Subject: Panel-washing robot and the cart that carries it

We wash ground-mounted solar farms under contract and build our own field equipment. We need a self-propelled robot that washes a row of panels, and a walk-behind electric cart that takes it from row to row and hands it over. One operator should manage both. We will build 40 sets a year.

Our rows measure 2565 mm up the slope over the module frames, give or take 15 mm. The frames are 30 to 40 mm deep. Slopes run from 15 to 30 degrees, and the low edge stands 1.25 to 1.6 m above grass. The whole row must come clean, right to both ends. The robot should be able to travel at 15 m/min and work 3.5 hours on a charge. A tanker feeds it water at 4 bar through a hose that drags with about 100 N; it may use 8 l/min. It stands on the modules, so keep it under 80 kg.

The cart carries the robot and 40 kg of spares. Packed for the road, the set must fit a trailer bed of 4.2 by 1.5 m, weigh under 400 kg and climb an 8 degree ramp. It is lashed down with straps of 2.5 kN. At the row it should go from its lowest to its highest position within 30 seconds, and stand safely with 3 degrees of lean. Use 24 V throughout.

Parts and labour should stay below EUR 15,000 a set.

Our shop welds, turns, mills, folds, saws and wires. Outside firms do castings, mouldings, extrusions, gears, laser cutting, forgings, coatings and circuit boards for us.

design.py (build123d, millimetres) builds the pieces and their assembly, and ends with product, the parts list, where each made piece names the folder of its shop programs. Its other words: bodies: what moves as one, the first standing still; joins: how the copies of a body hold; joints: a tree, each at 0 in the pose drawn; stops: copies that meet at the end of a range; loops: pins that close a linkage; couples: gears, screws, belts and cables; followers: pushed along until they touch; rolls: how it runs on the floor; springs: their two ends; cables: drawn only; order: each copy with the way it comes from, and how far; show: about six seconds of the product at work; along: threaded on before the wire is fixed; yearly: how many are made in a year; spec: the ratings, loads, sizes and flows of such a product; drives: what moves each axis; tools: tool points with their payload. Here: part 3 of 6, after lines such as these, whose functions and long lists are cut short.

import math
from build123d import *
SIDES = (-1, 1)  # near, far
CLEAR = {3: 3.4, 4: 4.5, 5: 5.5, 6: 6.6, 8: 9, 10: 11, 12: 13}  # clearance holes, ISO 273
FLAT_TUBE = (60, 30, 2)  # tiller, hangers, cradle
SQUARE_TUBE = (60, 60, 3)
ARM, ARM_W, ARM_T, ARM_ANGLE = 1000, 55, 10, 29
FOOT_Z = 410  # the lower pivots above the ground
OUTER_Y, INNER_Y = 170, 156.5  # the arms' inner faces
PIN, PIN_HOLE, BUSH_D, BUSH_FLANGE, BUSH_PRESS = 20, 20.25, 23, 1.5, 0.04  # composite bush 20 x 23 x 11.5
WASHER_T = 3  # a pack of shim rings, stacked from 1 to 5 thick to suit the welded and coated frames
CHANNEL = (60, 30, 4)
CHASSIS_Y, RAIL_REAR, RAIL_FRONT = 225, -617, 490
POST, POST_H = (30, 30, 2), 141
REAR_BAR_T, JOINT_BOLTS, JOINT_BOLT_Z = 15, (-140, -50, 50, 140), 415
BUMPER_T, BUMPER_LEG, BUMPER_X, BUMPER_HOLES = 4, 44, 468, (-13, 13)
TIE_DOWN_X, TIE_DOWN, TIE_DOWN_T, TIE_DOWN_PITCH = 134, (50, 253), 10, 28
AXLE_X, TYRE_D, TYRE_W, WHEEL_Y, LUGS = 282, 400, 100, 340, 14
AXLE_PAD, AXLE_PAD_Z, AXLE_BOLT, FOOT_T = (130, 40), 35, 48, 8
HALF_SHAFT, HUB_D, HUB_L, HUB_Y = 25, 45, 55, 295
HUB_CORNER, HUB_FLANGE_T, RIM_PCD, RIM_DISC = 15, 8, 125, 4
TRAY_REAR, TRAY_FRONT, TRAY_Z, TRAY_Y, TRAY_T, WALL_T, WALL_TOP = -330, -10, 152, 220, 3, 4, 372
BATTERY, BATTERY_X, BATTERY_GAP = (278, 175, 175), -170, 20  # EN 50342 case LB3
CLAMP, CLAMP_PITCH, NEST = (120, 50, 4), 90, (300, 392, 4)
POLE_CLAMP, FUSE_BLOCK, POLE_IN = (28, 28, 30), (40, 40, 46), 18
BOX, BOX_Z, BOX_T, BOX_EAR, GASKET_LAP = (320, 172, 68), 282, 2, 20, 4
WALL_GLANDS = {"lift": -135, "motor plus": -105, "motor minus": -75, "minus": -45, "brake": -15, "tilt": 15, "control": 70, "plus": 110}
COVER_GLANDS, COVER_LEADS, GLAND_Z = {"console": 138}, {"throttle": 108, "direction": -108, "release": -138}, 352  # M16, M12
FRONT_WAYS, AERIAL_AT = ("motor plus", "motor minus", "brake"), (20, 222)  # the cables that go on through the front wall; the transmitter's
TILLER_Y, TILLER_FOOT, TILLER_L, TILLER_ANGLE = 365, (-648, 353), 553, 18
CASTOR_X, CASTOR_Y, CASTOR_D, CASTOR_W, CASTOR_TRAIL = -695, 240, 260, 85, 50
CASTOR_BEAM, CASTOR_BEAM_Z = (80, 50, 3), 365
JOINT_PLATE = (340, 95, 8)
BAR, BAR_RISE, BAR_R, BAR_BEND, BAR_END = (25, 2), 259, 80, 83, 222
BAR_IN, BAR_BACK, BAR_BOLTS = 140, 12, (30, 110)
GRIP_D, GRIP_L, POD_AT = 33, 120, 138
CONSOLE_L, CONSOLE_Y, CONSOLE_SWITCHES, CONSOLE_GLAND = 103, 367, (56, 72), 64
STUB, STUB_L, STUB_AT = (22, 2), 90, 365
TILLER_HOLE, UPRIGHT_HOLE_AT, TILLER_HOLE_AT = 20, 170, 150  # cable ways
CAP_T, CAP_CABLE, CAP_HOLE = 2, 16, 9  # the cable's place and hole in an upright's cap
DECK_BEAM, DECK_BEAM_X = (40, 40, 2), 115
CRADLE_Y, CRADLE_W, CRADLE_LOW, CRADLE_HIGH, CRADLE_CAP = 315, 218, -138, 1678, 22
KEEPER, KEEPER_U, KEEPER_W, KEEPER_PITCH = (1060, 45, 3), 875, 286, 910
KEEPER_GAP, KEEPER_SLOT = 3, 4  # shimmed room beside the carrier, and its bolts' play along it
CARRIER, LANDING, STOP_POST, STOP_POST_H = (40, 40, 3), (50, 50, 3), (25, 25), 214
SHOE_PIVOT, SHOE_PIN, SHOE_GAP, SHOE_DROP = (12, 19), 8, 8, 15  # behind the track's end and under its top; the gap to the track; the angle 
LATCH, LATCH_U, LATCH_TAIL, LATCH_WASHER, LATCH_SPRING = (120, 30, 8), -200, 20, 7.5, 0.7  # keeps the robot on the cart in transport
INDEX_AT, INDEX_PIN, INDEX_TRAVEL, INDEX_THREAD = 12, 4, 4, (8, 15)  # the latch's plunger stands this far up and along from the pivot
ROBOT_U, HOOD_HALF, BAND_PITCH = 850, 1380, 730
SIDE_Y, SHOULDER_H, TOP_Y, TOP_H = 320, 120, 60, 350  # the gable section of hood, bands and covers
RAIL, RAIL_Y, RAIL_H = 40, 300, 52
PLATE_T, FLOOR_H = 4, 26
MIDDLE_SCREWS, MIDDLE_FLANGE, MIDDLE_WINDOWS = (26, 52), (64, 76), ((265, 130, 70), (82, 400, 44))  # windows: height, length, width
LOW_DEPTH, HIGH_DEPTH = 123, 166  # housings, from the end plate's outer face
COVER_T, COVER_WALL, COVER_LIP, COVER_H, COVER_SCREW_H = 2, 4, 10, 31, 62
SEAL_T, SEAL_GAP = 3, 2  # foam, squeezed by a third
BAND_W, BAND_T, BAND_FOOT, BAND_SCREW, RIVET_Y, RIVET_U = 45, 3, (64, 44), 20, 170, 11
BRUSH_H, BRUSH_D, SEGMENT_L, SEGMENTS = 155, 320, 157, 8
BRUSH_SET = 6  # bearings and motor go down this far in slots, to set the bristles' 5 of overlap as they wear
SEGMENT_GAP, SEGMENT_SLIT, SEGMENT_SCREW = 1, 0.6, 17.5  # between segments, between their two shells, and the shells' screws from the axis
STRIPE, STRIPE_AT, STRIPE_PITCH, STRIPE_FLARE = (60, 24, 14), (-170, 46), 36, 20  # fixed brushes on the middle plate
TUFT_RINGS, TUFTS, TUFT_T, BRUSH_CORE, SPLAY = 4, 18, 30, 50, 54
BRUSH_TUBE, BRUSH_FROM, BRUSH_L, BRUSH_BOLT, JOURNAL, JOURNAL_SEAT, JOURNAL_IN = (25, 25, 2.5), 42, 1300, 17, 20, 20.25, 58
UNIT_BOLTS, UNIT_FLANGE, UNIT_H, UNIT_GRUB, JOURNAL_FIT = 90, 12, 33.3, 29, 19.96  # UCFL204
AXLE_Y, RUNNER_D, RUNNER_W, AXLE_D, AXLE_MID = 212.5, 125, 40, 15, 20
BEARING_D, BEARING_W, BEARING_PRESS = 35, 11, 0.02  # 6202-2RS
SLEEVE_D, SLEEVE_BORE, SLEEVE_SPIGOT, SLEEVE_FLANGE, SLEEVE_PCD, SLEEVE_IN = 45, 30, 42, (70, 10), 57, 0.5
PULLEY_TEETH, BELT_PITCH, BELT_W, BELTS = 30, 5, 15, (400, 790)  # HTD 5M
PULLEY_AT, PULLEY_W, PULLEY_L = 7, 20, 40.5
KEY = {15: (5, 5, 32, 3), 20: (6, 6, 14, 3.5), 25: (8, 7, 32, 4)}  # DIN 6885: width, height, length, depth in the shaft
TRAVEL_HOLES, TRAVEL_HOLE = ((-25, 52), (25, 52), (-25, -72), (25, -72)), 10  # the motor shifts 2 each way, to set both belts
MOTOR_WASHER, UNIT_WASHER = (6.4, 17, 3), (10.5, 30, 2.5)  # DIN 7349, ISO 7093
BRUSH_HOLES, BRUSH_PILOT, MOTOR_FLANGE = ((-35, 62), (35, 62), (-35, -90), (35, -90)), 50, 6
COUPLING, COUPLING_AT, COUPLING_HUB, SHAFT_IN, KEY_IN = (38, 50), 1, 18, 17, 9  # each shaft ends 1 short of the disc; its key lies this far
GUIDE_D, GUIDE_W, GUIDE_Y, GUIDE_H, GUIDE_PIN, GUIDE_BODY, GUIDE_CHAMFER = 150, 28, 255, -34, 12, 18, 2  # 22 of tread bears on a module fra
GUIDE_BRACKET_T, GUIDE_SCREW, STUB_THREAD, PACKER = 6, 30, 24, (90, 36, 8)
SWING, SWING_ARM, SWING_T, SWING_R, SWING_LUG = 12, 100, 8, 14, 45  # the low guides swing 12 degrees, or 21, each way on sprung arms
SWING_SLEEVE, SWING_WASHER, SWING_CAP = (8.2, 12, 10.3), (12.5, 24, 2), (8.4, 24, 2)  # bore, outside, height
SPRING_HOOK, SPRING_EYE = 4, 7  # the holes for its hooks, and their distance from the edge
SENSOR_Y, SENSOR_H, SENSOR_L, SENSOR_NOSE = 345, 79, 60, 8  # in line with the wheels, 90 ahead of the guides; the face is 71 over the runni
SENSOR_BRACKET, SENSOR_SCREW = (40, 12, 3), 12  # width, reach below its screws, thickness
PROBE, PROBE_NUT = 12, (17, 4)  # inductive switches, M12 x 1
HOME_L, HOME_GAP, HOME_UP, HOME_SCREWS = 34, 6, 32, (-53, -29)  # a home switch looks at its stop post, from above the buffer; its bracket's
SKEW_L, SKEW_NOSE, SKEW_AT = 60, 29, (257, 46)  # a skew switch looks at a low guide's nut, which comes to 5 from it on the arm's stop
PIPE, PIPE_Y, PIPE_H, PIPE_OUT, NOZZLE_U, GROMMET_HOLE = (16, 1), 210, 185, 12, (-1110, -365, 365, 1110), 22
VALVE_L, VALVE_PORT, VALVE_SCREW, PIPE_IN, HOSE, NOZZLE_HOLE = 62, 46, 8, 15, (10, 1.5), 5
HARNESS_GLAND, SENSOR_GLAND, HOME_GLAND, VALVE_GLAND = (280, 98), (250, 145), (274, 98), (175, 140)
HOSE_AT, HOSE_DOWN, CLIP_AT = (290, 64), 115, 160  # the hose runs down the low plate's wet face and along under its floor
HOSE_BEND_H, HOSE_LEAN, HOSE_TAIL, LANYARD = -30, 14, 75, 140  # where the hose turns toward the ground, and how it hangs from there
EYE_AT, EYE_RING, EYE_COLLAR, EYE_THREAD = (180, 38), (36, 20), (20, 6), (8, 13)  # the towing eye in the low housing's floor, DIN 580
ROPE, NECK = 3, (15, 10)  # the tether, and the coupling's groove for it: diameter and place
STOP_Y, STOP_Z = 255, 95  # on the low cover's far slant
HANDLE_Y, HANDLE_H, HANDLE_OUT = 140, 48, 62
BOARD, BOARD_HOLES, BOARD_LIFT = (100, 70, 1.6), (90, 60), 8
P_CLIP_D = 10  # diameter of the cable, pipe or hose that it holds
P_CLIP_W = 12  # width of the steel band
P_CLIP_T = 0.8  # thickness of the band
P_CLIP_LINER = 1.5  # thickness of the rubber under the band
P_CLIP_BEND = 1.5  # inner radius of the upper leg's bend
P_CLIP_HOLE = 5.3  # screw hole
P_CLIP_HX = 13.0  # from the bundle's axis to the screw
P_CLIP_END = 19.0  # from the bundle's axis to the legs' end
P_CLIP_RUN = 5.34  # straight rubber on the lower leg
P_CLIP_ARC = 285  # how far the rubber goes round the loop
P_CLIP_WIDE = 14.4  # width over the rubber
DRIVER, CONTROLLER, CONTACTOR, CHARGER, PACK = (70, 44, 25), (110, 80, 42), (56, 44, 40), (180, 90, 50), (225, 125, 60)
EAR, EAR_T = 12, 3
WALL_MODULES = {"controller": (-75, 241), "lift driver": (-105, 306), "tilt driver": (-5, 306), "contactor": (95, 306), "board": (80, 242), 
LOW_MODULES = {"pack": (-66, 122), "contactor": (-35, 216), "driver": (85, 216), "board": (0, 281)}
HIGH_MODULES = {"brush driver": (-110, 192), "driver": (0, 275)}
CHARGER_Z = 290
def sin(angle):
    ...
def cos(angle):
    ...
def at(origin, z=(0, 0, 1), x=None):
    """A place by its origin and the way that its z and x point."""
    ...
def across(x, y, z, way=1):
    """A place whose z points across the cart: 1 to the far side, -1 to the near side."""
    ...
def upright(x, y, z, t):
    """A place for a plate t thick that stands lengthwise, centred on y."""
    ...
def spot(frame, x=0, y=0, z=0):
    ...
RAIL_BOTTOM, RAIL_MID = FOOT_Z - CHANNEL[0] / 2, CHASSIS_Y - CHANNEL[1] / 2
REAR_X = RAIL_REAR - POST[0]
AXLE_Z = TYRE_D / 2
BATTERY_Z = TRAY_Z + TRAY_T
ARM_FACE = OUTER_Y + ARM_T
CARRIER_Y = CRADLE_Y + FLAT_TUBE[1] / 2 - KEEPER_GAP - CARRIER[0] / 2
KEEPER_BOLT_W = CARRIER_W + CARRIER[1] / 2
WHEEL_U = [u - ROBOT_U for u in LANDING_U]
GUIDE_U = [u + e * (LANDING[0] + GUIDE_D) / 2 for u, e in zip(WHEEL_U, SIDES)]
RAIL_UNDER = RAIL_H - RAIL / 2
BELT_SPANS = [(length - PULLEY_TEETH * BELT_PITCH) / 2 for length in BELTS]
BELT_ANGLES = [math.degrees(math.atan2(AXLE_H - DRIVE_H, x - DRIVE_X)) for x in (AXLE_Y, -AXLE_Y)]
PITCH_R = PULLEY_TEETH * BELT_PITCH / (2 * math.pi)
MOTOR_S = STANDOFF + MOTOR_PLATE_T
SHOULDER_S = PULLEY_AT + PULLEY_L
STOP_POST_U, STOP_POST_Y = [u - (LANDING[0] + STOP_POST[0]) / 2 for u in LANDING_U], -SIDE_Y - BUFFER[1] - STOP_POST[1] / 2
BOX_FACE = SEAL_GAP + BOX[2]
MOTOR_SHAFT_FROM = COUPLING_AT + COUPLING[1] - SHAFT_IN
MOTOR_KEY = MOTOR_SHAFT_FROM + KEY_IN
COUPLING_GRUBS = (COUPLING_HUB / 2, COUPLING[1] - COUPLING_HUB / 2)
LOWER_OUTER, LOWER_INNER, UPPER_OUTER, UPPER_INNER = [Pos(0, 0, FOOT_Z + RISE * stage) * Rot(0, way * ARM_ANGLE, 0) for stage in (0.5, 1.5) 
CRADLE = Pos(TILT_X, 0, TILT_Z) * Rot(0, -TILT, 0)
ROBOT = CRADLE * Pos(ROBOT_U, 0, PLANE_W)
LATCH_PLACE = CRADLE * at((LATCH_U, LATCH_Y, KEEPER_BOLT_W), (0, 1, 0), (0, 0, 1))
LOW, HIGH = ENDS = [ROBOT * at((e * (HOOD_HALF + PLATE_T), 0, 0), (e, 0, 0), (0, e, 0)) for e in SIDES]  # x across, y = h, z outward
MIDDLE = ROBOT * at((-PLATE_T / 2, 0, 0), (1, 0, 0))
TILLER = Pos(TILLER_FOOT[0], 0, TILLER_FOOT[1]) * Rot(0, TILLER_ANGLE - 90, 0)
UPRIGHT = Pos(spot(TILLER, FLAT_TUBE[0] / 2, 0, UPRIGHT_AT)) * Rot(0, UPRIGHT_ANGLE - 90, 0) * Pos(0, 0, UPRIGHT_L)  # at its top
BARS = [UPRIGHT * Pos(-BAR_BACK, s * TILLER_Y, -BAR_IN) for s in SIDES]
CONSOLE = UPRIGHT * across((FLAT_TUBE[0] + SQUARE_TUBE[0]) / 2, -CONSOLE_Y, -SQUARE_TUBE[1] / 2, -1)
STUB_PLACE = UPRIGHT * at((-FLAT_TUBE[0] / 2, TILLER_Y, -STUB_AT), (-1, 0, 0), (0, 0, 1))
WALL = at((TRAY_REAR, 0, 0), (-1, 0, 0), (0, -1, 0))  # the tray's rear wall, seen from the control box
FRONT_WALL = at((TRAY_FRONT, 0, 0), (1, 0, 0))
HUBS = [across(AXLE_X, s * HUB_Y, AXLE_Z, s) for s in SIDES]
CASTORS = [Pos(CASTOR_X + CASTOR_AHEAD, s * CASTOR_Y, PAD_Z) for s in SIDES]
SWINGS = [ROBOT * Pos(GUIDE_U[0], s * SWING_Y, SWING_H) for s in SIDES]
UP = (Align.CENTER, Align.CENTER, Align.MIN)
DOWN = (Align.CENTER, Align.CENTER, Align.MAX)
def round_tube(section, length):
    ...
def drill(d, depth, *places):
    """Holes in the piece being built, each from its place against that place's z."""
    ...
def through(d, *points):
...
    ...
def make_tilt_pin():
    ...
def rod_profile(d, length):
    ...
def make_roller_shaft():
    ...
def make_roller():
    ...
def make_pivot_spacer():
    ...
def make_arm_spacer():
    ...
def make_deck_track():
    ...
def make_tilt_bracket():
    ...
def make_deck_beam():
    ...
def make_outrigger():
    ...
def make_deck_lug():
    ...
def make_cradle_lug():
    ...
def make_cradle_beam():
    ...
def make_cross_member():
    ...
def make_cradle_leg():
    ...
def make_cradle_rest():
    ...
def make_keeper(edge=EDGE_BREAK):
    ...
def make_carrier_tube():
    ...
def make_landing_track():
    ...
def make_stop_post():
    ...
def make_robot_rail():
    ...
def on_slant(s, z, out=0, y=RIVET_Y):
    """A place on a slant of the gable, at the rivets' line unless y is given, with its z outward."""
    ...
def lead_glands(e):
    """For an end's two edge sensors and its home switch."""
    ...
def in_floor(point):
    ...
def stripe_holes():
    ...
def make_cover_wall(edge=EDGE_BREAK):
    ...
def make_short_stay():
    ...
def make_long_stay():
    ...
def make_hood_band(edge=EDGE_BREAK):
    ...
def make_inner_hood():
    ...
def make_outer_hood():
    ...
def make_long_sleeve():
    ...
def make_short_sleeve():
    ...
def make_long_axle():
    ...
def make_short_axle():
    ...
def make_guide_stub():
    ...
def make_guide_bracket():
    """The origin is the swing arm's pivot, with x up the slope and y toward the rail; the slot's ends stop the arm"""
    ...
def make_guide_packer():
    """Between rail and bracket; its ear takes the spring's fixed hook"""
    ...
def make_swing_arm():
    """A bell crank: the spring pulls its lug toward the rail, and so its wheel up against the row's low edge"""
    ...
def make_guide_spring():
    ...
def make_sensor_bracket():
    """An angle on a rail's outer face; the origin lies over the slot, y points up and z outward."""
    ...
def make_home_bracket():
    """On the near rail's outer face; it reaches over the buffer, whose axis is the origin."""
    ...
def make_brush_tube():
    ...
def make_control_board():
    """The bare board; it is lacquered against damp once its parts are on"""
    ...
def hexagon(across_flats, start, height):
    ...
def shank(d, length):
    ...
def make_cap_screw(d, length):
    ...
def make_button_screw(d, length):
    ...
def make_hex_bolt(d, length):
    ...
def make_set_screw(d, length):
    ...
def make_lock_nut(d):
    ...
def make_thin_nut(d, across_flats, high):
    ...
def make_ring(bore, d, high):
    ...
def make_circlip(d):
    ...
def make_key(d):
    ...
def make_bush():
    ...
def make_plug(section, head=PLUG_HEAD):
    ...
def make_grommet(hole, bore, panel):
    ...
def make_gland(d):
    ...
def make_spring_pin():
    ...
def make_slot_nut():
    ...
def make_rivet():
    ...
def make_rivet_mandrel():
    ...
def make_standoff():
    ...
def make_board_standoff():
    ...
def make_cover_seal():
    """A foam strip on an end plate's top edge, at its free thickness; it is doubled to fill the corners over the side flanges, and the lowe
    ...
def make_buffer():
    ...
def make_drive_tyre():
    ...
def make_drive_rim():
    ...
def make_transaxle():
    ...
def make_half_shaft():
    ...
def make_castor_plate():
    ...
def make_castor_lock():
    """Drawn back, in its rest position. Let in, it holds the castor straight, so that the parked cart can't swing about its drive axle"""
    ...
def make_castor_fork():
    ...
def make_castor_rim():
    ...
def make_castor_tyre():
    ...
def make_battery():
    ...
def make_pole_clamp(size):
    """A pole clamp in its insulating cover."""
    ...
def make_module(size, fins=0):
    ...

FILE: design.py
def make_charger():
    with BuildPart() as charger:
        add(make_module(CHARGER, 12))
        with Locations((-CHARGER[0] / 4, -CHARGER[1] / 2, CHARGER[2] / 2)):
            Box(32, 16, 24)  # capped mains inlet, facing down
    return charger.part


def make_stop_head():
    with BuildPart() as head:
        add(turned([(0, -13), (11, -13), (11, 0), (14.75, 0), (14.75, 11), (9, 11), (9, 20), (20, 20), (20, 33), (15, 38), (6, 39), (0, 39)]))
    return head.part


def make_stop_contacts():
    with BuildPart() as contacts:
        Cylinder(14.5, 14, align=DOWN)
        with Locations((0, 0, -14)):
            Box(30, 36, 29, align=DOWN)
        drill(22, 13, (0, 0, 0))
    return contacts.part


def make_toggle():
    with BuildPart() as toggle:
        add(turned([(0, -3), (3, -3), (3, 6), (1.2, 6), (1.6, 15), (1, 16), (0, 16)]))
        with Locations((0, 0, -SQUARE_TUBE[2])):
            Box(13, 8, 10, align=DOWN)
            with GridLocations(4.7, 0, 3, 1):
                Box(0.8, 2, 14, align=DOWN)
    return toggle.part


def make_panel_unit(d, high):
    """A socket, switch, horn or aerial with an M16 thread."""
    with BuildPart() as unit:
        add(turned([(0, -14), (8, -14), (8, 0), (d / 2, 0), (d / 2, high - 2), (d / 2 - 2, high), (0, high)]))
        add(hexagon(20, 0, 4))
    return unit.part


def make_sensor():
    with BuildPart() as sensor:
        top = SENSOR_L - SENSOR_NOSE
        add(turned([(0, -SENSOR_NOSE), (9, -SENSOR_NOSE), (9, top - 8), (5, top - 8), (5, top), (0, top)]))
        add(hexagon(24, 0, 4))
    return sensor.part


def make_probe(length):
    """An inductive switch, threaded from end to end; its face lies on z = 0."""
    return turned([(0, 0), (PROBE / 2 - 0.6, 0), (PROBE / 2, -0.6), *shank(PROBE, length)[1:]])


def make_grip():
    r, bore = GRIP_D / 2, BAR[0] / 2 - 0.4
    return turned([(bore, -GRIP_L), (r + 2, -GRIP_L), (r + 2, 5 - GRIP_L), (r - 1, 8 - GRIP_L), (r + 1, -GRIP_L / 2), (r, -2), (r - 3, 4), (0, 4), (0, 0), (bore, 0)])


def make_throttle():
    with BuildPart() as pod:
        Cylinder(22, 32)
        with Locations((-40, 0, -2)):
            Box(50, 30, 26)  # key switch
        with Locations((-78, 0, -2)):
            Box(30, 3, 20)  # key
        with Locations((-100, 0, -2)):
            Torus(12, 1)  # its ring
        with Locations((-128, 0, -2)):
            Box(38, 3, 14)  # the spare key
        with Locations((-4, 34, 14)):
            Box(14, 36, 8)  # thumb lever
        drill(BAR[0], 40, (0, 0, 20))
    return pod.part


def make_direction_switch():
    with BuildPart() as pod:
        Cylinder(22, 32)
        with Locations((30, 0, 0)):
            Box(34, 30, 26)
        with Locations(Pos(-32, 0, -40) * Rot(0, 20, 0)):
            Box(10, 14, 90)  # dead man's lever
        with Locations((-22, 0, 0)):
            Box(16, 14, 20)
        drill(BAR[0], 40, (0, 0, 20))
    return pod.part


def make_release_lever():
    with BuildPart() as lever:
        Cylinder(15, 50, align=DOWN)
        with Locations((-6, 0, 0)):
            Box(50, 24, 26, align=UP)
        with Locations((-21, 0, 0)):
            Box(20, 14, 14, align=DOWN)  # cut-out switch
        with BuildSketch(Plane.XZ):
            Polygon((0, 20), (20, 22), (70, 26), (125, 58), (122, 64), (66, 34), (20, 38), (0, 50), align=None)
        extrude(amount=6, both=True)
        drill(STUB[0], 50, (0, 0, 0))
    return lever.part


# Bought: drives, brush and fittings of the robot

def make_runner():
    half = RUNNER_W / 2
    with BuildPart() as wheel:
        add(turned([(0, -half), (16, -half), (16, -6), (46, -6), (46, -half), (52, -half), (52, half), (46, half), (46, 6), (16, 6), (16, half), (10.5, half), (10.5, half + 2), (0, half + 2)]))
        keyed_bore(AXLE_D)
    return wheel.part


def make_tread(d, bore, width, edge):
    return turned([(bore / 2, -width / 2), (d / 2 - edge, -width / 2), (d / 2, edge - width / 2), (d / 2, width / 2 - edge), (d / 2 - edge, width / 2), (bore / 2, width / 2)])


def make_guide_wheel():
    half, bore = GUIDE_W / 2, GUIDE_PIN / 2 + 0.1
    return turned([(bore, -half), (16, -half), (16, -4), (54, -4), (54, -half), (60, -half), (60, half), (54, half), (54, 4), (16, 4), (16, half), (bore, half)])


def pulley(rims, hub):
    """An HTD 5M pulley with a toothed rim at each height of rims."""
    with BuildSketch() as teeth:
        Circle(PITCH_R - 0.57)
        with PolarLocations(PITCH_R - 0.9, PULLEY_TEETH):
            Trapezoid(3.6, 3.8, 78, rotation=90, mode=Mode.SUBTRACT)
    with BuildPart() as wheel:
        for z in rims:
            extrude(Plane.XY.offset(z) * teeth.sketch, amount=PULLEY_W, dir=(0, 0, 1))
            with Locations((0, 0, z), (0, 0, z + PULLEY_W - 1.5)):
                Cylinder(25.5, 1.5, align=UP)
        Cylinder(hub / 2, PULLEY_L, align=UP)
        keyed_bore(AXLE_D)
    return wheel.part


def make_axle_pulley():
    return pulley([0], 33)


def make_motor_pulley():
    return pulley([0, PULLEY_L - PULLEY_W], 33)


def make_belt(span, angle):
    """A toothed belt round two equal pulleys, the first at the origin; its teeth lie in their grooves when it is turned by angle."""
    half_turn = math.pi * PITCH_R

    def point(s, out):
        s, r = s % (2 * (span + half_turn)), PITCH_R + out
        back = s >= span + half_turn
        s -= back * (span + half_turn)
        x, y = (s, r) if s < span else (span + r * math.sin((s - span) / PITCH_R), r * math.cos((s - span) / PITCH_R))
        return (span - x, -y) if back else (x, y)

    first = math.radians(90 + angle) * PITCH_R
    inside = [point(first + k * BELT_PITCH + s, out) for k in range(round(2 * (span + half_turn) / BELT_PITCH)) for s, out in ((-1.6, -0.55), (-0.9, -2.5), (0.9, -2.5), (1.6, -0.55))]
    with BuildPart() as belt:
        with BuildSketch():
            with Locations((span / 2, 0)):
                SlotCenterToCenter(span, 2 * (PITCH_R + 1.17))
            Polygon(*reversed(inside), align=None, mode=Mode.SUBTRACT)
        extrude(amount=BELT_W / 2, both=True)
    return belt.part


def gearmotor(holes, hole, case, worm, motor, way, shaft, slot=0):
    """A right-angle gearmotor on its flange, whose holes may be slots: case is (width, below, above, depth), motor (diameter, length) along way."""
    width, below, above, depth = case
    with BuildPart() as unit:
        with BuildSketch():
            with Locations((0, (holes[0][1] + holes[2][1] + slot) / 2)):
                RectangleRounded(2 * holes[1][0] + 24, holes[0][1] - holes[2][1] + slot + 20, 8)
        extrude(amount=MOTOR_FLANGE)
        with BuildSketch():
            with Locations((0, (above - below) / 2)):
                RectangleRounded(width, above + below, 14)
        extrude(amount=depth)
        with Locations(at((0, -worm, depth / 2), (way, 0, 0))):
            Cylinder(motor[0] / 2, width / 2 + motor[1], align=UP)
        if slot:
            slots(hole, slot, *holes)
        else:
            through(hole, *holes)
        drill(shaft + 0.1, depth - 8, at((0, 0, 0), (0, 0, -1)))
    return unit.part


def make_travel_gearmotor():
    return gearmotor(TRAVEL_HOLES, TRAVEL_HOLE, (80, 57, 40, 60), 30, (60, 115), 1, 20)


def make_travel_shaft():
    r, clip = AXLE_D / 2, PULLEY_AT - 0.1
    with BuildPart() as shaft:
        add(turned([(0, clip - 3), (r, clip - 3), *reversed(groove(AXLE_D, clip, -1)), (r, SHOULDER_S), (10, SHOULDER_S), (10, MOTOR_S + 51.9), (0, MOTOR_S + 51.9)]))
        keyway(AXLE_D, PULLEY_AT + PULLEY_L / 2)
    return shaft.part


def make_brush_gearmotor():
    with BuildPart() as unit:
        add(gearmotor(BRUSH_HOLES, CLEAR[6], (100, 72, 50, 80), 40, (80, 160), -1, JOURNAL, BRUSH_SET))
        with Locations((0, 0, -3)):
            add(make_ring(JOURNAL + 0.1, BRUSH_PILOT, 3))
    return unit.part


def make_brush_shaft():
    with BuildPart() as shaft:
        with Locations((0, 0, MOTOR_SHAFT_FROM)):
            add(turned(rod_profile(JOURNAL, MOTOR_S + 71.9 - MOTOR_SHAFT_FROM)))
        keyway(JOURNAL, MOTOR_KEY)
    return shaft.part


def make_coupling():
    """Both hubs and the solid disc that slides between them as one piece"""
    d, length = COUPLING
    with BuildPart() as coupling:
        with Locations((0, 0, 0), (0, 0, length - COUPLING_HUB)):
            Cylinder(d / 2, COUPLING_HUB, align=UP)
        keyed_bore(JOURNAL)
        with Locations((0, 0, COUPLING_HUB)):
            Cylinder(d / 2 - 0.5, length - 2 * COUPLING_HUB, align=UP)  # disc
        drill(6, d / 2, *[across(0, d / 2, z) for z in COUPLING_GRUBS])
    return coupling.part


def make_unit_housing():
    with BuildPart() as housing:
        with BuildSketch():
            Circle(30)
            SlotCenterToCenter(UNIT_BOLTS, 23)
            Polygon((12, -27), (UNIT_BOLTS / 2 + 4, -10.5), (UNIT_BOLTS / 2 + 4, 10.5), (12, 27), (-12, 27), (-UNIT_BOLTS / 2 - 4, 10.5), (-UNIT_BOLTS / 2 - 4, -10.5), (-12, -27), align=None)
        extrude(amount=UNIT_FLANGE)
        Cylinder(29, 25.5, align=UP)
        through(12, (-UNIT_BOLTS / 2, 0), (UNIT_BOLTS / 2, 0))
        drill(28.3, 40, (0, 0, 35))
    return housing.part


def make_unit_ring():
    with BuildPart() as ring:
        with Locations((0, 0, UNIT_H - 31)):
            add(make_ring(JOURNAL, 28.2, 31))
        drill(6, 6, across(0, 15, UNIT_GRUB))
    return ring.part


def make_segment():
    """A brush segment: rings of tufts on a core, each ring a little further round, so that the tufts run in helices.
    Four screws draw its two shells onto the tube, so that it is changed from below with the shaft in place; shells and screws are one piece"""
    pitch, r = SEGMENT_L / TUFT_RINGS, BRUSH_D / 2
    step = 360 / TUFTS
    star = [(radius * cos(k * step + turn * step), radius * sin(k * step + turn * step)) for k in range(TUFTS) for radius, turn in ((60, -0.5), (r, -0.33), (r, 0.33))]
    with BuildPart() as segment:
        with Locations((0, 0, SEGMENT_L / 2)):
            Cylinder(BRUSH_CORE / 2, SEGMENT_L - SEGMENT_GAP)
        for k in range(TUFT_RINGS):
            with BuildSketch(Plane.XY.offset((k + 0.5) * pitch - TUFT_T / 2)):
                Polygon(*star, align=None, rotation=k * step * 0.375)
            extrude(amount=TUFT_T)
        Box(*BRUSH_TUBE[:2], 3 * SEGMENT_L, mode=Mode.SUBTRACT)
        Box(SEGMENT_SLIT, 2 * BRUSH_D, 3 * SEGMENT_L, mode=Mode.SUBTRACT)
        with Locations(*[at((0, s * SEGMENT_SCREW, z), (1, 0, 0)) for s in SIDES for z in (pitch, SEGMENT_L - pitch)]):
            Cylinder(2, 2 * SEGMENT_SLIT)
            with Locations((0, 0, 12)):
                Cylinder(3.5, 10, align=UP)
    return segment.part


def make_centre_segment():
    """Its splayed tufts reach over the middle bearing, to 13 from the middle at the glass"""
    r = BRUSH_D / 2 - 0.5
    with BuildPart() as tuft:
        with BuildSketch(Plane.XZ):
            Polygon((40, 12), (40, 5), (66, 0), (r, -SPLAY), (r, 2), (66, 12), align=None)
        extrude(amount=12, both=True)
    with BuildPart() as segment:
        add(make_segment())
        with PolarLocations(0, 6):
            add(tuft.part)
    return segment.part


def make_stripe_brush():
    """One on each face of the middle plate; their bristles meet under it and sweep the strip between the brush's halves"""
    length, height, t = STRIPE
    root, tip = -height / 2, BRUSH_H - BRUSH_D / 2 - STRIPE_AT[1]
    with BuildPart() as brush:
        Box(*STRIPE, align=UP)
        with BuildSketch(Plane.YZ):
            Polygon((root, 2), (root, t - 2), (tip, STRIPE_FLARE), (tip, 0.1 - PLATE_T / 2), align=None)
        extrude(amount=length / 2 - 3, both=True)
        through(CLEAR[6], *stripe_holes())
    return brush.part


def make_handle_bracket():
    with BuildPart() as bracket:
        with BuildSketch(Plane.YZ):
            Polygon((-16, 0), (16, 0), (22, HANDLE_OUT), (-10, HANDLE_OUT), align=None)
            with Locations((6, HANDLE_OUT)):
                Circle(17)
        extrude(amount=13, both=True)
        drill(25, 26, at((13, 6, HANDLE_OUT), (1, 0, 0)))
        drill(8, 16, at((0, 0, 0), (0, 0, -1)))
    return bracket.part


def make_nozzle():
    """Its deflector throws a 140 degree fan at the brush's foot, 140 to 190 away: 770 wide or more, on a pitch of 745.
    The bristles carry the water round, so the brush runs wet in both directions of travel."""
    with BuildPart() as nozzle:
        Cylinder(10.5, 28)  # clip
        Box(PIPE[0] - 1, 20, 28, align=(Align.CENTER, Align.MIN, Align.CENTER), mode=Mode.SUBTRACT)
        with Locations(across(0, -5, 0, -1)):
            add(turned([(0, 0), (11, 0), (11, 27), (8, 31), (8, 39), (13, 41), (13, 57), (7, 65), (0, 65)]))
        with BuildSketch():
            Polygon((-2, -55), (-2, -57), (14, -70), (14, -55), align=None)  # deflector
        extrude(amount=14, both=True, mode=Mode.SUBTRACT)
        drill(PIPE[0], 40, (0, 0, 20))
        drill(3, 56, across(0, -56, 0, -1))
    return nozzle.part


def make_valve():
    """Pipe port on z, hose port at the side; its foot is screwed to the low plate's wet face."""
    port = at((-28, 0, VALVE_PORT), (-1, 0, 0))
    with BuildPart() as valve:
        Cylinder(13, VALVE_L, align=UP)
        with Locations((0, -28, 30)):
            Box(26, 36, 30)  # coil
        with Locations(port):
            Cylinder(9, 28, align=DOWN)
        drill(PIPE[0], PIPE_IN, at((0, 0, 0), (0, 0, -1)))
        drill(7, VALVE_PORT + 4, at((0, 0, 0), (0, 0, -1)))
        drill(HOSE[0] - 2 * HOSE[1], 28, port)
        drill(HOSE[0], 12, port)
        drill(4, 8, *[(0, s * VALVE_SCREW, VALVE_L) for s in SIDES])
    return valve.part


def make_p_clip_band():
    r, b = P_CLIP_D / 2 + P_CLIP_LINER + P_CLIP_T / 2, P_CLIP_BEND + P_CLIP_T / 2  # to the middle of the band: the loop, the upper leg's bend
    zl, zu = r + P_CLIP_T / 2, 1.5 * P_CLIP_T + 0.2
    fall = math.asin((zl - zu - b) / (r + b))
    xb = (r + b) * math.cos(fall)
    deg = math.degrees(fall)
    with BuildPart() as band:
        with BuildLine(Plane.XZ) as path:
            Line((P_CLIP_END, P_CLIP_T / 2), (0, P_CLIP_T / 2))
            CenterArc((0, zl), r, -90, -270 - deg)
            CenterArc((xb, zu + b), b, 180 - deg, 90 + deg)
            Line((xb, zu), (P_CLIP_END, zu))
        with BuildSketch(Plane(origin=(P_CLIP_END, 0, P_CLIP_T / 2), x_dir=(0, 1, 0), z_dir=(-1, 0, 0))):
            Rectangle(P_CLIP_W, P_CLIP_T)
        sweep(path=path.line)
        with Locations((P_CLIP_HX, 0)):
            Cylinder(P_CLIP_HOLE / 2, 10, mode=Mode.SUBTRACT)
        fillet(band.edges().filter_by(Axis.Z).group_by(Axis.X)[-1], 0.4 * P_CLIP_W)  # the legs' rounded ends
    return band.part


def make_p_clip_liner():
    r = P_CLIP_D / 2 + P_CLIP_LINER  # the band's inside
    zl = r + P_CLIP_T
    with BuildPart() as liner:
        with BuildSketch(Plane.YZ) as channel:  # a channel that grips the band's edges
            with Locations((0, (P_CLIP_T + P_CLIP_LINER - 0.8) / 2)):
                Rectangle(P_CLIP_WIDE, P_CLIP_T + P_CLIP_LINER + 0.8)
            with Locations((0, P_CLIP_T / 2)):
                Rectangle(P_CLIP_W + 0.1, P_CLIP_T + 0.1, mode=Mode.SUBTRACT)
            with Locations((0, -0.5)):
                Rectangle(P_CLIP_W - 4, 1.2, mode=Mode.SUBTRACT)
        extrude(amount=P_CLIP_RUN)
        revolve(channel.sketch, axis=Axis((0, 0, zl), (0, 1, 0)), revolution_arc=P_CLIP_ARC)
        split(bisect_by=Plane.XY)  # the screw presses the lips flat on the face below
    return liner.part


def make_hose_coupling():
    r, z = NECK[0] / 2, -NECK[1]
    neck = [(11, z + 5), (11, z + 2), (r, z + 2), (r, z - 2), (9, z - 2)]
    return turned([(5, 0), (7, 0), *neck, (9, -22), (15, -30), (15, -52), (10, -58), (8, -75), (4.5, -75), (4.5, -30), (3.5, -22), (3.5, -15), (5, -15)])

def make_hose_tether():
    """Wire rope from the towing eye to the coupling's neck. It is the shorter way in every direction, so the supply hose's drag never comes on the water hose or its clip."""
    (outer, inner), r = EYE_RING, ROPE / 2
    ring = EYE * Pos(0, 0, outer / 2 + 0.1)
    neck = ring.inverse() * HOSE_END * Pos(0, 0, -NECK[1])
    upper = Rot(0, math.degrees(math.atan2(neck.position.X, neck.position.Z)), 0) * at((0, 0, (outer + inner) / 4), (1, 0, 0), (0, 0, 1))
    loops = [(upper, (outer - inner) / 4 + r + 0.05), (neck * Rot(0, 0, 90), NECK[0] / 2 + r + 0.05)]
    ends = [spot(place, radius + 7) for place, radius in loops]
    with BuildPart() as tether:
        for place, radius in loops:
            with Locations(place):
                Torus(radius, r)
            with Locations(place * at((radius, 0, 0), (1, 0, 0))):
                Cylinder(r + 0.3, 7, align=UP)
        with Locations(*ends):
            Sphere(ROPE)  # ferrules
        with Locations(Plane(ends[0], z_dir=ends[1] - ends[0])):
            Cylinder(r, (ends[1] - ends[0]).length, align=UP)
    return tether.part


def make_water_hose():
    """From the valve to the coupling, outside the low housing all the way."""
    coupling, (x, z), wet, under = LOW.inverse() * HOSE_END, HOSE_AT, VALVE_PORT - VALVE_L - PLATE_T, FLOOR_H - P_CLIP_D / 2 - P_CLIP_LINER - P_CLIP_T
    corners = [Vector(point) for point in ((PIPE_Y - 16, PIPE_H, wet), (HOSE_DOWN, PIPE_H, wet), (HOSE_DOWN, under, wet), (HOSE_DOWN, under, z), (x, under, z), (x, HOSE_BEND_H, z), spot(coupling, 0, 0, -15))]
    with BuildPart() as hose:
        with BuildLine() as path:
            FilletPolyline(*corners, radius=3 * HOSE[0])
        with BuildSketch(Plane(corners[0], z_dir=corners[1] - corners[0])):
            Circle(HOSE[0] / 2)
            Circle(HOSE[0] / 2 - HOSE[1], mode=Mode.SUBTRACT)
        sweep(path=path.wire())
    return hose.part


VALVE = LOW * Pos(PIPE_Y, PIPE_H, -PLATE_T - VALVE_L)
HOSE_CLIP = LOW * at((CLIP_AT, FLOOR_H, HOSE_AT[1]), (0, -1, 0), (0, 0, 1))
HOSE_END = Pos(spot(LOW, HOSE_AT[0], HOSE_BEND_H, HOSE_AT[1])) * Rot(0, -HOSE_LEAN, 0) * Pos(0, 0, -HOSE_TAIL)
EYE = LOW * in_floor(EYE_AT)
FLIP = Rot(180, 0, 0)
FRAMES = (LOWER_OUTER, LOWER_INNER, UPPER_OUTER, UPPER_INNER)
HEEL_TURNS = (Rot(0, 0, 180), Rot(0, 180, 0), Rot(180, 0, 0))  # the arms of the lower inner, upper outer and upper inner frames
BANDS = [ROBOT * at((k * BAND_PITCH, 0, 0), (1, 0, 0)) for k in (-1, 0, 1)]
HOUSINGS = ((LOW, LOW_DEPTH), (HIGH, HIGH_DEPTH))
UNITS = [LOW * Pos(0, BRUSH_H, -PLATE_T) * FLIP, MIDDLE * Pos(0, BRUSH_H, PLATE_T), HIGH * Pos(0, BRUSH_H, -PLATE_T) * FLIP]
LOW_SHELF, HIGH_SHELF = [end * Pos(0, 0, MOTOR_S) for end in ENDS]  # the motor plates' outer faces
BOARDS = [WALL * Pos(*WALL_MODULES["board"], BOARD_LIFT), LOW_SHELF * Pos(*LOW_MODULES["board"], BOARD_LIFT)]
STOPS = [(CONSOLE * Pos(0, 0, -CAP_T) * FLIP, CAP_T), (LOW * on_slant(-1, STOP_Z, COVER_T, STOP_Y), COVER_T)]
MODULES = [(WALL, CONTROLLER, WALL_MODULES["controller"]), (WALL, DRIVER, WALL_MODULES["lift driver"]), (WALL, DRIVER, WALL_MODULES["tilt driver"]),
           (WALL, CONTACTOR, WALL_MODULES["contactor"]), (FRONT_WALL, CHARGER, (0, CHARGER_Z)),
           (LOW_SHELF, PACK, LOW_MODULES["pack"]), (LOW_SHELF, CONTACTOR, LOW_MODULES["contactor"]), (LOW_SHELF, DRIVER, LOW_MODULES["driver"]),
           (HIGH_SHELF, DRIVER, HIGH_MODULES["brush driver"]), (HIGH_SHELF, DRIVER, HIGH_MODULES["driver"])]
POLE_X, POLE_Y, POLE_Z = BATTERY[0] / 2 - 22, BATTERY_GAP / 2 + 22, BATTERY_Z + BATTERY[2]
PLUS, MINUS, *LINK = [Pos(BATTERY_X + e * POLE_X, s * POLE_Y, POLE_Z - POLE_IN) for e in (1, -1) for s in SIDES]
BOX_GLANDS = [(WALL * Pos(x, GLAND_Z, -WALL_T) * FLIP, WALL_T) for x in WALL_GLANDS.values()] + [(WALL * Pos(x, GLAND_Z, BOX_FACE), BOX_T) for x in COVER_GLANDS.values()]
LEAD_GLANDS = [(WALL * Pos(x, GLAND_Z, BOX_FACE), BOX_T) for x in COVER_LEADS.values()] + [(end * Pos(*point, -PLATE_T) * FLIP, PLATE_T) for end, point in (*[(end, point) for end, e in zip(ENDS, SIDES) for point in lead_glands(e)], (LOW, VALVE_GLAND))]
HOMES = [ROBOT * across(u - ROBOT_U, -SIDE_Y, RAIL_H, -1) for u in STOP_POST_U]
SKEWS = [LOW * Pos(-s * SKEW_AT[0], SKEW_AT[1], -PLATE_T) * FLIP for s in SIDES]
PROBE_SEATS = [(place * Pos(0, HOME_UP, SENSOR_BRACKET[2]), SENSOR_BRACKET[2]) for place in HOMES] + [(place, PLATE_T) for place in SKEWS]
PLUNGER = LATCH_PLACE * Pos(INDEX_AT, INDEX_AT, LATCH_WASHER + LATCH[2])
KEEPER_SEATS = [CRADLE * across(KEEPER_U + e * KEEPER_PITCH / 2, s * (CARRIER_Y + CARRIER[0] / 2), KEEPER_BOLT_W, s) for s in SIDES for e in SIDES]

# Places on the rails' faces where screws go into slot nuts
BAND_SEATS = [ROBOT * across(k * BAND_PITCH + e * BAND_SCREW, s * SIDE_Y, RAIL_H, s) for s in SIDES for k in (-1, 0, 1) for e in SIDES]
MIDDLE_SEATS = [ROBOT * across(u - PLATE_T / 2, s * (RAIL_Y - RAIL / 2), RAIL_H, -s) for s in SIDES for u in MIDDLE_SCREWS]
GUIDE_SEATS = [ROBOT * at((GUIDE_U[0] + e * GUIDE_SCREW, s * RAIL_Y, RAIL_UNDER), (0, 0, -1)) for s in SIDES for e in SIDES]
SENSOR_SEATS = [ROBOT * across(u + e * SENSOR_SCREW, s * SIDE_Y, RAIL_H, s) for u in WHEEL_U for s in SIDES for e in SIDES]
HOME_SEATS = [place * Pos(x, 0, 0) for place in HOMES for x in HOME_SCREWS]


def beside_rail(u, s):
    return ROBOT * at((u, s * SIDE_Y, RAIL_H), (0, s, 0), (-s, 0, 0))


def hanging(pivot_place):
    """The place of a shoe on its lower stop."""
    return pivot_place * Rot(-SHOE_DROP, 0, 0) * Rot(0, 180, 0) * Pos(0, 0, -SHOE_PIVOT[1])


def on_swing(s, h):
    """The place of a low guide's plate whose middle lies h above the bracket's top face; the near ones are turned over."""
    return SWINGS[s > 0] * at((0, 0, h), (0, 0, s))


def spring_place(s):
    """On a swing arm's lug, with z toward the packer's ear."""
    return SWINGS[s > 0] * across(-SWING_LUG, s * SPRING_EYE, SWING_WASHER[2] + SWING_T / 2, s)


def bush_place(frame, s, x):
    """Flanges face the neighbouring arm; at the outer frames' free ends they face the spacer or roller."""
    if frame in (LOWER_INNER, UPPER_INNER):
        return frame * across(x, s * (INNER_Y + ARM_T), 0, s)
    if x == (-ARM / 2 if frame is LOWER_OUTER else ARM / 2):
        return frame * across(x, s * ARM_FACE, 0, s)
    return frame * across(x, s * OUTER_Y, 0, -s)


def key_seat(d, z):
    """The floor of a keyway that is centred at z."""
    return at((d / 2 - KEY[d][3], 0, z), (1, 0, 0), (0, 0, 1))


def clips(centre, grip):
    """The places of a pin's two circlips, near then far."""
    return [centre * across(0, s * grip / 2, 0, s) for s in SIDES]


if __name__ == "__main__":
    rail, post, hanger, foot, tie_down = make_chassis_rail(), make_corner_post(), make_axle_hanger(), make_hanger_foot(), make_tie_down_arm()
    battery, half_shaft, boss, hub_flange, rim, tyre = make_battery(), make_half_shaft(), make_hub_boss(), make_hub_flange(), make_drive_rim(), make_drive_tyre()
    tiller_tube, tiller_upright, tube_cap, pad, bar, grip = make_tiller_tube(), make_tiller_upright(), make_tube_cap(), make_castor_pad(), make_handlebar(), make_grip()
    castor_plate, fork, castor_rim, castor_tyre = make_castor_plate(), make_castor_fork(), make_castor_rim(), make_castor_tyre()
    arm, bush, outer_tie, inner_tie, base_lug, rod_lug, catch = make_arm(), make_bush(), make_outer_tie(), make_inner_tie(), make_base_lug(), make_rod_lug(), make_prop_catch()
    middle_shaft, fixed_shaft, roller_shaft, lift_pin, cradle_pin, tilt_pin = make_middle_shaft(), make_fixed_shaft(), make_roller_shaft(), make_lift_pin(), make_cradle_pin(), make_tilt_pin()
    roller, pivot_spacer, arm_spacer, washer = make_roller(), make_pivot_spacer(), make_arm_spacer(), make_ring(PIN + 0.1, 28, WASHER_T)
    track, bracket, deck_beam, outrigger, deck_lug, cradle_lug = make_deck_track(), make_tilt_bracket(), make_deck_beam(), make_outrigger(), make_deck_lug(), make_cradle_lug()
    beam, cross_member, leg, rest, keeper = make_cradle_beam(), make_cross_member(), make_cradle_leg(), make_cradle_rest(), make_keeper()
    carrier, landing, stop_post, buffer = make_carrier_tube(), make_landing_track(), make_stop_post(), make_buffer()
    robot_rail, band, inner_hood, outer_hood, cover_wall = make_robot_rail(), make_hood_band(), make_inner_hood(), make_outer_hood(), make_cover_wall()
    long_sleeve, short_sleeve, long_axle, short_axle = make_long_sleeve(), make_short_sleeve(), make_long_axle(), make_short_axle()
    outer_ring, inner_ring, axle_spacer = make_ring(21.9, BEARING_D, BEARING_W), make_ring(AXLE_D, 21.4, BEARING_W), make_ring(AXLE_D + 0.1, 20, PULLEY_AT + SLEEVE_IN)
    runner, runner_tread, guide_wheel, guide_tread = make_runner(), make_tread(RUNNER_D, 104, RUNNER_W, 4), make_guide_wheel(), make_tread(GUIDE_D, 120, GUIDE_W, GUIDE_CHAMFER)
    axle_pulley, motor_pulley, travel_motor, travel_shaft = make_axle_pulley(), make_motor_pulley(), make_travel_gearmotor(), make_travel_shaft()
    short_belt, long_belt = [make_belt(span, angle) for span, angle in zip(BELT_SPANS, BELT_ANGLES)]
    stub, guide_bracket, sensor_bracket, sensor = make_guide_stub(), make_guide_bracket(), make_sensor_bracket(), make_sensor()
    packer, swing_arm, guide_spring, swing_sleeve, swing_washer, swing_cap = make_guide_packer(), make_swing_arm(), make_guide_spring(), make_ring(*SWING_SLEEVE), make_ring(*SWING_WASHER), make_ring(*SWING_CAP)
    brush_tube, segment, stripe_brush, unit, unit_ring, unit_washer = make_brush_tube(), make_segment(), make_stripe_brush(), make_unit_housing(), make_unit_ring(), make_ring(*UNIT_WASHER)
    cover_side, pole_clamp, castor_lock, keeper_shim, short_stay, long_stay = make_cover_side(), make_pole_clamp(POLE_CLAMP), make_castor_lock(), make_ring(8.1, 14, KEEPER_GAP), make_short_stay(), make_long_stay()
    handle_bracket, handle_tube, nozzle = make_handle_bracket(), round_tube((25, 2), 2 * HANDLE_Y + 26), make_nozzle()
    board, driver, contactor, stop_head, stop_contacts, toggle = make_control_board(), make_module(DRIVER, 6), make_module(CONTACTOR), make_stop_head(), make_stop_contacts(), make_toggle()
    post_plug, beam_plug, rest_plug, track_plug = [make_plug(tube) for tube in (POST, DECK_BEAM, SQUARE_TUBE, LANDING)]
    cradle_plug, tube_grommet, pipe_grommet, gland = make_plug(FLAT_TUBE, CRADLE_CAP), make_grommet(TILLER_HOLE, 14, FLAT_TUBE[2]), make_grommet(GROMMET_HOLE, PIPE[0] - 0.5, PLATE_T), make_gland(16)
    lead_gland, lead_nut, power_gland, power_nut, wall_grommet = make_gland(12), make_thin_nut(12, 15, 3), make_gland(25), make_thin_nut(25, 30, 4), make_grommet(GROMMET_HOLE, 16, WALL_T)
    home_bracket, home_switch, skew_switch, probe_nut, shoe_pin = make_home_bracket(), make_probe(HOME_L), make_probe(SKEW_L), make_thin_nut(PROBE, *PROBE_NUT), make_spring_pin()
    clip_12, clip_15, clip_20, key_5, key_6, key_8 = make_circlip(12), make_circlip(15), make_circlip(20), make_key(15), make_key(20), make_key(25)
    mandrel, switch_nut, panel_nut, upright_cap, cap_grommet = make_rivet_mandrel(), make_thin_nut(6, 10, 3.2), make_thin_nut(16, 20, 4), make_upright_cap(), make_grommet(CAP_HOLE, 5, CAP_T)
    slot_nut, rivet, standoff, board_standoff, grub = make_slot_nut(), make_rivet(), make_standoff(), make_board_standoff(), make_set_screw(6, 5)
    nut_6, nut_8, nut_10, nut_12, nut_18 = make_lock_nut(6), make_lock_nut(8), make_lock_nut(10), make_lock_nut(12), make_thin_nut(18, 24, 4)
    cap = {size: make_cap_screw(*size) for size in ((3, 6), (4, 8), (4, 10), (5, 12), (6, 16), (6, 35), (6, 40), (8, 25), (8, 30), (8, 45), (8, 60), (8, 70), (10, 20), (10, 35))}
    button = {size: make_button_screw(*size) for size in ((4, 6), (4, 8), (5, 8), (6, 14), (6, 25), (8, 16), (8, 20), (8, 25))}
    bolt = {size: make_hex_bolt(*size) for size in ((8, 200), (10, 16), (10, 20), (10, 35), (12, 30))}
    hub_washer, motor_washer, cover_seal, centre_segment = make_ring(10.5, 40, 3), make_ring(*MOTOR_WASHER), make_cover_seal(), make_centre_segment()

    assembly = Compound(children=[
        *[across(0, s * CHASSIS_Y, FOOT_Z, -s) * rail for s in SIDES],  # Chassis rail
        *[Pos(REAR_X + POST[0] / 2, s * RAIL_MID, RAIL_BOTTOM) * post for s in SIDES],  # Corner post
        *[Pos(REAR_X + POST[0] / 2, s * RAIL_MID, RAIL_BOTTOM + POST_H) * post_plug for s in SIDES],  # Post plug
        at((REAR_X, 0, FOOT_Z), (1, 0, 0)) * make_rear_bar(),  # Rear bar-1
        *[Pos(AXLE_X, s * RAIL_MID, AXLE_Z + AXLE_PAD_Z + FOOT_T) * hanger for s in SIDES],  # Axle hanger
        *[Pos(AXLE_X, s * RAIL_MID, AXLE_Z + AXLE_PAD_Z) * foot for s in SIDES],  # Hanger foot
        Pos((TRAY_REAR + TRAY_FRONT) / 2, 0, TRAY_Z) * make_battery_tray(),  # Battery tray-1
        Pos(BATTERY_X, 0, BATTERY_Z) * make_battery_nest(),  # Battery nest-1
        WALL * make_rear_wall(),  # Rear wall-1
        FRONT_WALL * make_front_wall(),  # Front wall-1
        at((RAIL_FRONT + 2 * BUMPER_T, 0, FOOT_Z), (-1, 0, 0)) * make_bumper(),  # Bumper-1
        *[across(BUMPER_X, s * (CHASSIS_Y + BUMPER_T), FOOT_Z + z, s) * button[8, 20] for s in SIDES for z in BUMPER_HOLES],  # Bumper screw
        *[across(BUMPER_X, s * (CHASSIS_Y - CHANNEL[2]), FOOT_Z + z, -s) * nut_8 for s in SIDES for z in BUMPER_HOLES],  # Bumper nut
        at((TIE_DOWN_X, 0, 0), (1, 0, 0)) * make_lashing_beam(),  # Lashing beam-1
        *[at((TIE_DOWN_X, s * RAIL_MID, FOOT_Z + CHANNEL[0] / 2 + TIE_DOWN_T), (0, 0, -1), (-s, 0, 0)) * tie_down for s in SIDES],  # Tie-down arm
        *[Pos(TIE_DOWN_X + a * TIE_DOWN_PITCH / 2, s * RAIL_MID, FOOT_Z + CHANNEL[0] / 2 + TIE_DOWN_T) * button[8, 25] for s in SIDES for a in SIDES],  # Tie-down screw
        *[Pos(TIE_DOWN_X + a * TIE_DOWN_PITCH / 2, s * RAIL_MID, FOOT_Z + CHANNEL[0] / 2 - CHANNEL[2]) * FLIP * nut_8 for s in SIDES for a in SIDES],  # Tie-down nut
        *[Pos(BATTERY_X, s * (BATTERY[1] + BATTERY_GAP) / 2, BATTERY_Z) * Rot(0, 0, 90 + 90 * s) * battery for s in SIDES],  # Battery
        PLUS * make_pole_clamp(FUSE_BLOCK),  # Main fuse-1
        *[pole * pole_clamp for pole in (MINUS, *LINK)],  # Pole clamp
        Pos(BATTERY_X, 0, POLE_Z) * make_battery_clamp(),  # Battery clamp-1
        *[Pos(BATTERY_X + a * CLAMP_PITCH / 2, 0, POLE_Z + CLAMP[2]) * bolt[8, 200] for a in SIDES],  # Clamp bolt
        *[Pos(BATTERY_X + a * CLAMP_PITCH / 2, 0, TRAY_Z) * FLIP * nut_8 for a in SIDES],  # Clamp nut
        WALL * Pos(*WALL_MODULES["controller"]) * make_module(CONTROLLER, 9),  # Traction controller-1
        FRONT_WALL * Pos(0, CHARGER_Z) * make_charger(),  # Charger-1
        LOW_SHELF * Pos(*LOW_MODULES["pack"]) * make_module(PACK),  # Battery pack-1
        *[frame * Pos(*centre) * driver for frame, size, centre in MODULES if size is DRIVER],  # Motor driver
        *[frame * Pos(*centre) * contactor for frame, size, centre in MODULES if size is CONTACTOR],  # Contactor
        *[frame * Pos(*hole, EAR_T) * cap[4, 8] for frame, size, centre in MODULES for hole in ears(size, centre)],  # Module screw
        *[place * board for place in BOARDS],  # Control board
        *[place * Pos(*hole, -BOARD_LIFT) * board_standoff for place in BOARDS for hole in grid(*BOARD_HOLES)],  # Board standoff
        *[place * Pos(*hole, BOARD[2]) * cap[3, 6] for place in BOARDS for hole in grid(*BOARD_HOLES)],  # Board screw
        WALL * Pos(0, BOX_Z) * make_box_gasket(),  # Box gasket-1
        WALL * Pos(0, BOX_Z, BOX_FACE) * Rot(0, 180, 0) * make_control_cover(),  # Control cover-1
        *[WALL * upright(0, BOX_Z + s * (BOX[1] - BOX_T) / 2, SEAL_GAP, BOX_T) * cover_side for s in SIDES],  # Cover side
        *[WALL * Pos(x, BOX_Z + z, SEAL_GAP + BOX_T) * button[4, 8] for x, z in box_screws()],  # Control cover screw
        WALL * Pos(0, GLAND_Z, BOX_FACE) * make_panel_unit(28, 16),  # Horn-1
        WALL * Pos(0, GLAND_Z, BOX_FACE - BOX_T) * FLIP * panel_nut,  # Panel nut-1
        WALL * Pos(*AERIAL_AT, BOX_FACE) * make_panel_unit(14, 30),  # Radio transmitter-1
        WALL * Pos(*AERIAL_AT, BOX_FACE - BOX_T) * FLIP * panel_nut,  # Panel nut-2
        WALL * Pos(*WALL_MODULES["level"]) * make_panel_unit(22, 20),  # Inclination switch-1
        *[place * gland for place, _ in BOX_GLANDS],  # Box gland
        *[place * Pos(0, 0, -panel) * FLIP * panel_nut for place, panel in [*BOX_GLANDS, (WALL * Pos(*WALL_MODULES["level"]), WALL_T)]],  # Box nut
        *[place * lead_gland for place, _ in LEAD_GLANDS],  # Lead gland
        *[place * Pos(0, 0, -panel) * FLIP * lead_nut for place, panel in LEAD_GLANDS],  # Lead nut
        *[FRONT_WALL * Pos(-WALL_GLANDS[name], GLAND_Z) * wall_grommet for name in FRONT_WAYS],  # Wall grommet
        Pos(AXLE_X, 0, AXLE_Z) * make_transaxle(),  # Transaxle-1
        *[Pos(AXLE_X + a * AXLE_BOLT, s * RAIL_MID, AXLE_Z + AXLE_PAD_Z - 12) * FLIP * cap[10, 35] for s in SIDES for a in SIDES],  # Transaxle screw
        *[Pos(AXLE_X + a * AXLE_BOLT, s * RAIL_MID, AXLE_Z + AXLE_PAD_Z + FOOT_T) * nut_10 for s in SIDES for a in SIDES],  # Transaxle nut
        *[hub * half_shaft for hub in HUBS],  # Half shaft
        *[hub * key_seat(HALF_SHAFT, HUB_L / 2 - 2) * key_8 for hub in HUBS],  # Hub key
        *[hub * boss for hub in HUBS],  # Hub boss
        *[hub * Pos(0, 0, WHEEL_Y - HUB_Y - RIM_DISC / 2 - HUB_FLANGE_T) * hub_flange for hub in HUBS],  # Hub flange
        *[hub * Pos(0, 0, HUB_L) * hub_washer for hub in HUBS],  # Hub washer
        *[hub * Pos(0, 0, HUB_L + 3) * bolt[10, 20] for hub in HUBS],  # Hub screw
        *[hub * Pos(0, 0, WHEEL_Y - HUB_Y) * rim for hub in HUBS],  # Drive rim
        *[across(AXLE_X, s * WHEEL_Y, AXLE_Z) * tyre for s in SIDES],  # Drive tyre
        *[hub * Rot(0, 0, 90 * k) * Pos(RIM_PCD / 2, 0, WHEEL_Y - HUB_Y + RIM_DISC / 2) * bolt[12, 30] for hub in HUBS for k in range(4)],  # Wheel bolt
        *[hub * Rot(0, 0, 90 * k) * Pos(RIM_PCD / 2, 0, WHEEL_Y - HUB_Y - RIM_DISC / 2 - HUB_FLANGE_T) * FLIP * nut_12 for hub in HUBS for k in range(4)],  # Wheel nut

        across(CASTOR_X, FLAT_TUBE[1] / 2 - TILLER_Y, CASTOR_BEAM_Z) * make_castor_beam(),  # Castor beam-1
        *[place * pad for place in CASTORS],  # Castor pad
        at((REAR_X - JOINT_PLATE[2], 0, FOOT_Z), (1, 0, 0)) * make_joint_plate(),  # Joint plate-1
        *[at((REAR_X - JOINT_PLATE[2], y, JOINT_BOLT_Z), (-1, 0, 0)) * cap[10, 20] for y in JOINT_BOLTS],  # Joint screw
        *[TILLER * Pos(0, s * TILLER_Y, 0) * tiller_tube for s in SIDES],  # Tiller tube
        *[TILLER * Pos(0, s * TILLER_Y, z) * tube_cap for z in (-CAP_T, TILLER_L) for s in SIDES],  # Tube cap
        *[UPRIGHT * Pos(0, s * TILLER_Y, 0) * tiller_upright for s in SIDES],  # Tiller upright
        *[UPRIGHT * Pos(0, s * TILLER_Y, 0) * upright_cap for s in SIDES],  # Upright cap
        *[UPRIGHT * Pos(CAP_CABLE, s * TILLER_Y, CAP_T) * cap_grommet for s in SIDES],  # Cap grommet
        CONSOLE * make_console(),  # Console-1
        CONSOLE * Pos(0, 0, -CAP_T) * make_console_end(),  # Console end-1
        CONSOLE * Pos(0, 0, CONSOLE_L) * rest_plug,  # Console plug-1
        *[CONSOLE * across(0, SQUARE_TUBE[1] / 2, z) * toggle for z in CONSOLE_SWITCHES],  # Toggle switch
        *[CONSOLE * across(0, SQUARE_TUBE[1] / 2, z) * switch_nut for z in CONSOLE_SWITCHES],  # Switch nut
        *[place * stop_head for place, _ in STOPS],  # Stop button
        *[place * Pos(0, 0, -panel) * stop_contacts for place, panel in STOPS],  # Stop contacts
        CONSOLE * across(0, -SQUARE_TUBE[1] / 2, CONSOLE_GLAND, -1) * gland,  # Gland-1
        CONSOLE * across(0, SQUARE_TUBE[2] - SQUARE_TUBE[1] / 2, CONSOLE_GLAND) * panel_nut,  # Panel nut-3
        STUB_PLACE * make_lever_stub(),  # Lever stub-1
        STUB_PLACE * Pos(0, 0, STUB_L) * make_release_lever(),  # Release lever-1
        *[place * bar for place in BARS],  # Handlebar
        *[place * across(0, s * FLAT_TUBE[1] / 2, z, s) * cap[8, 45] for place, s in zip(BARS, SIDES) for z in BAR_BOLTS],  # Bar bolt
        *[place * across(0, -s * FLAT_TUBE[1] / 2, z, -s) * nut_8 for place, s in zip(BARS, SIDES) for z in BAR_BOLTS],  # Bar nut
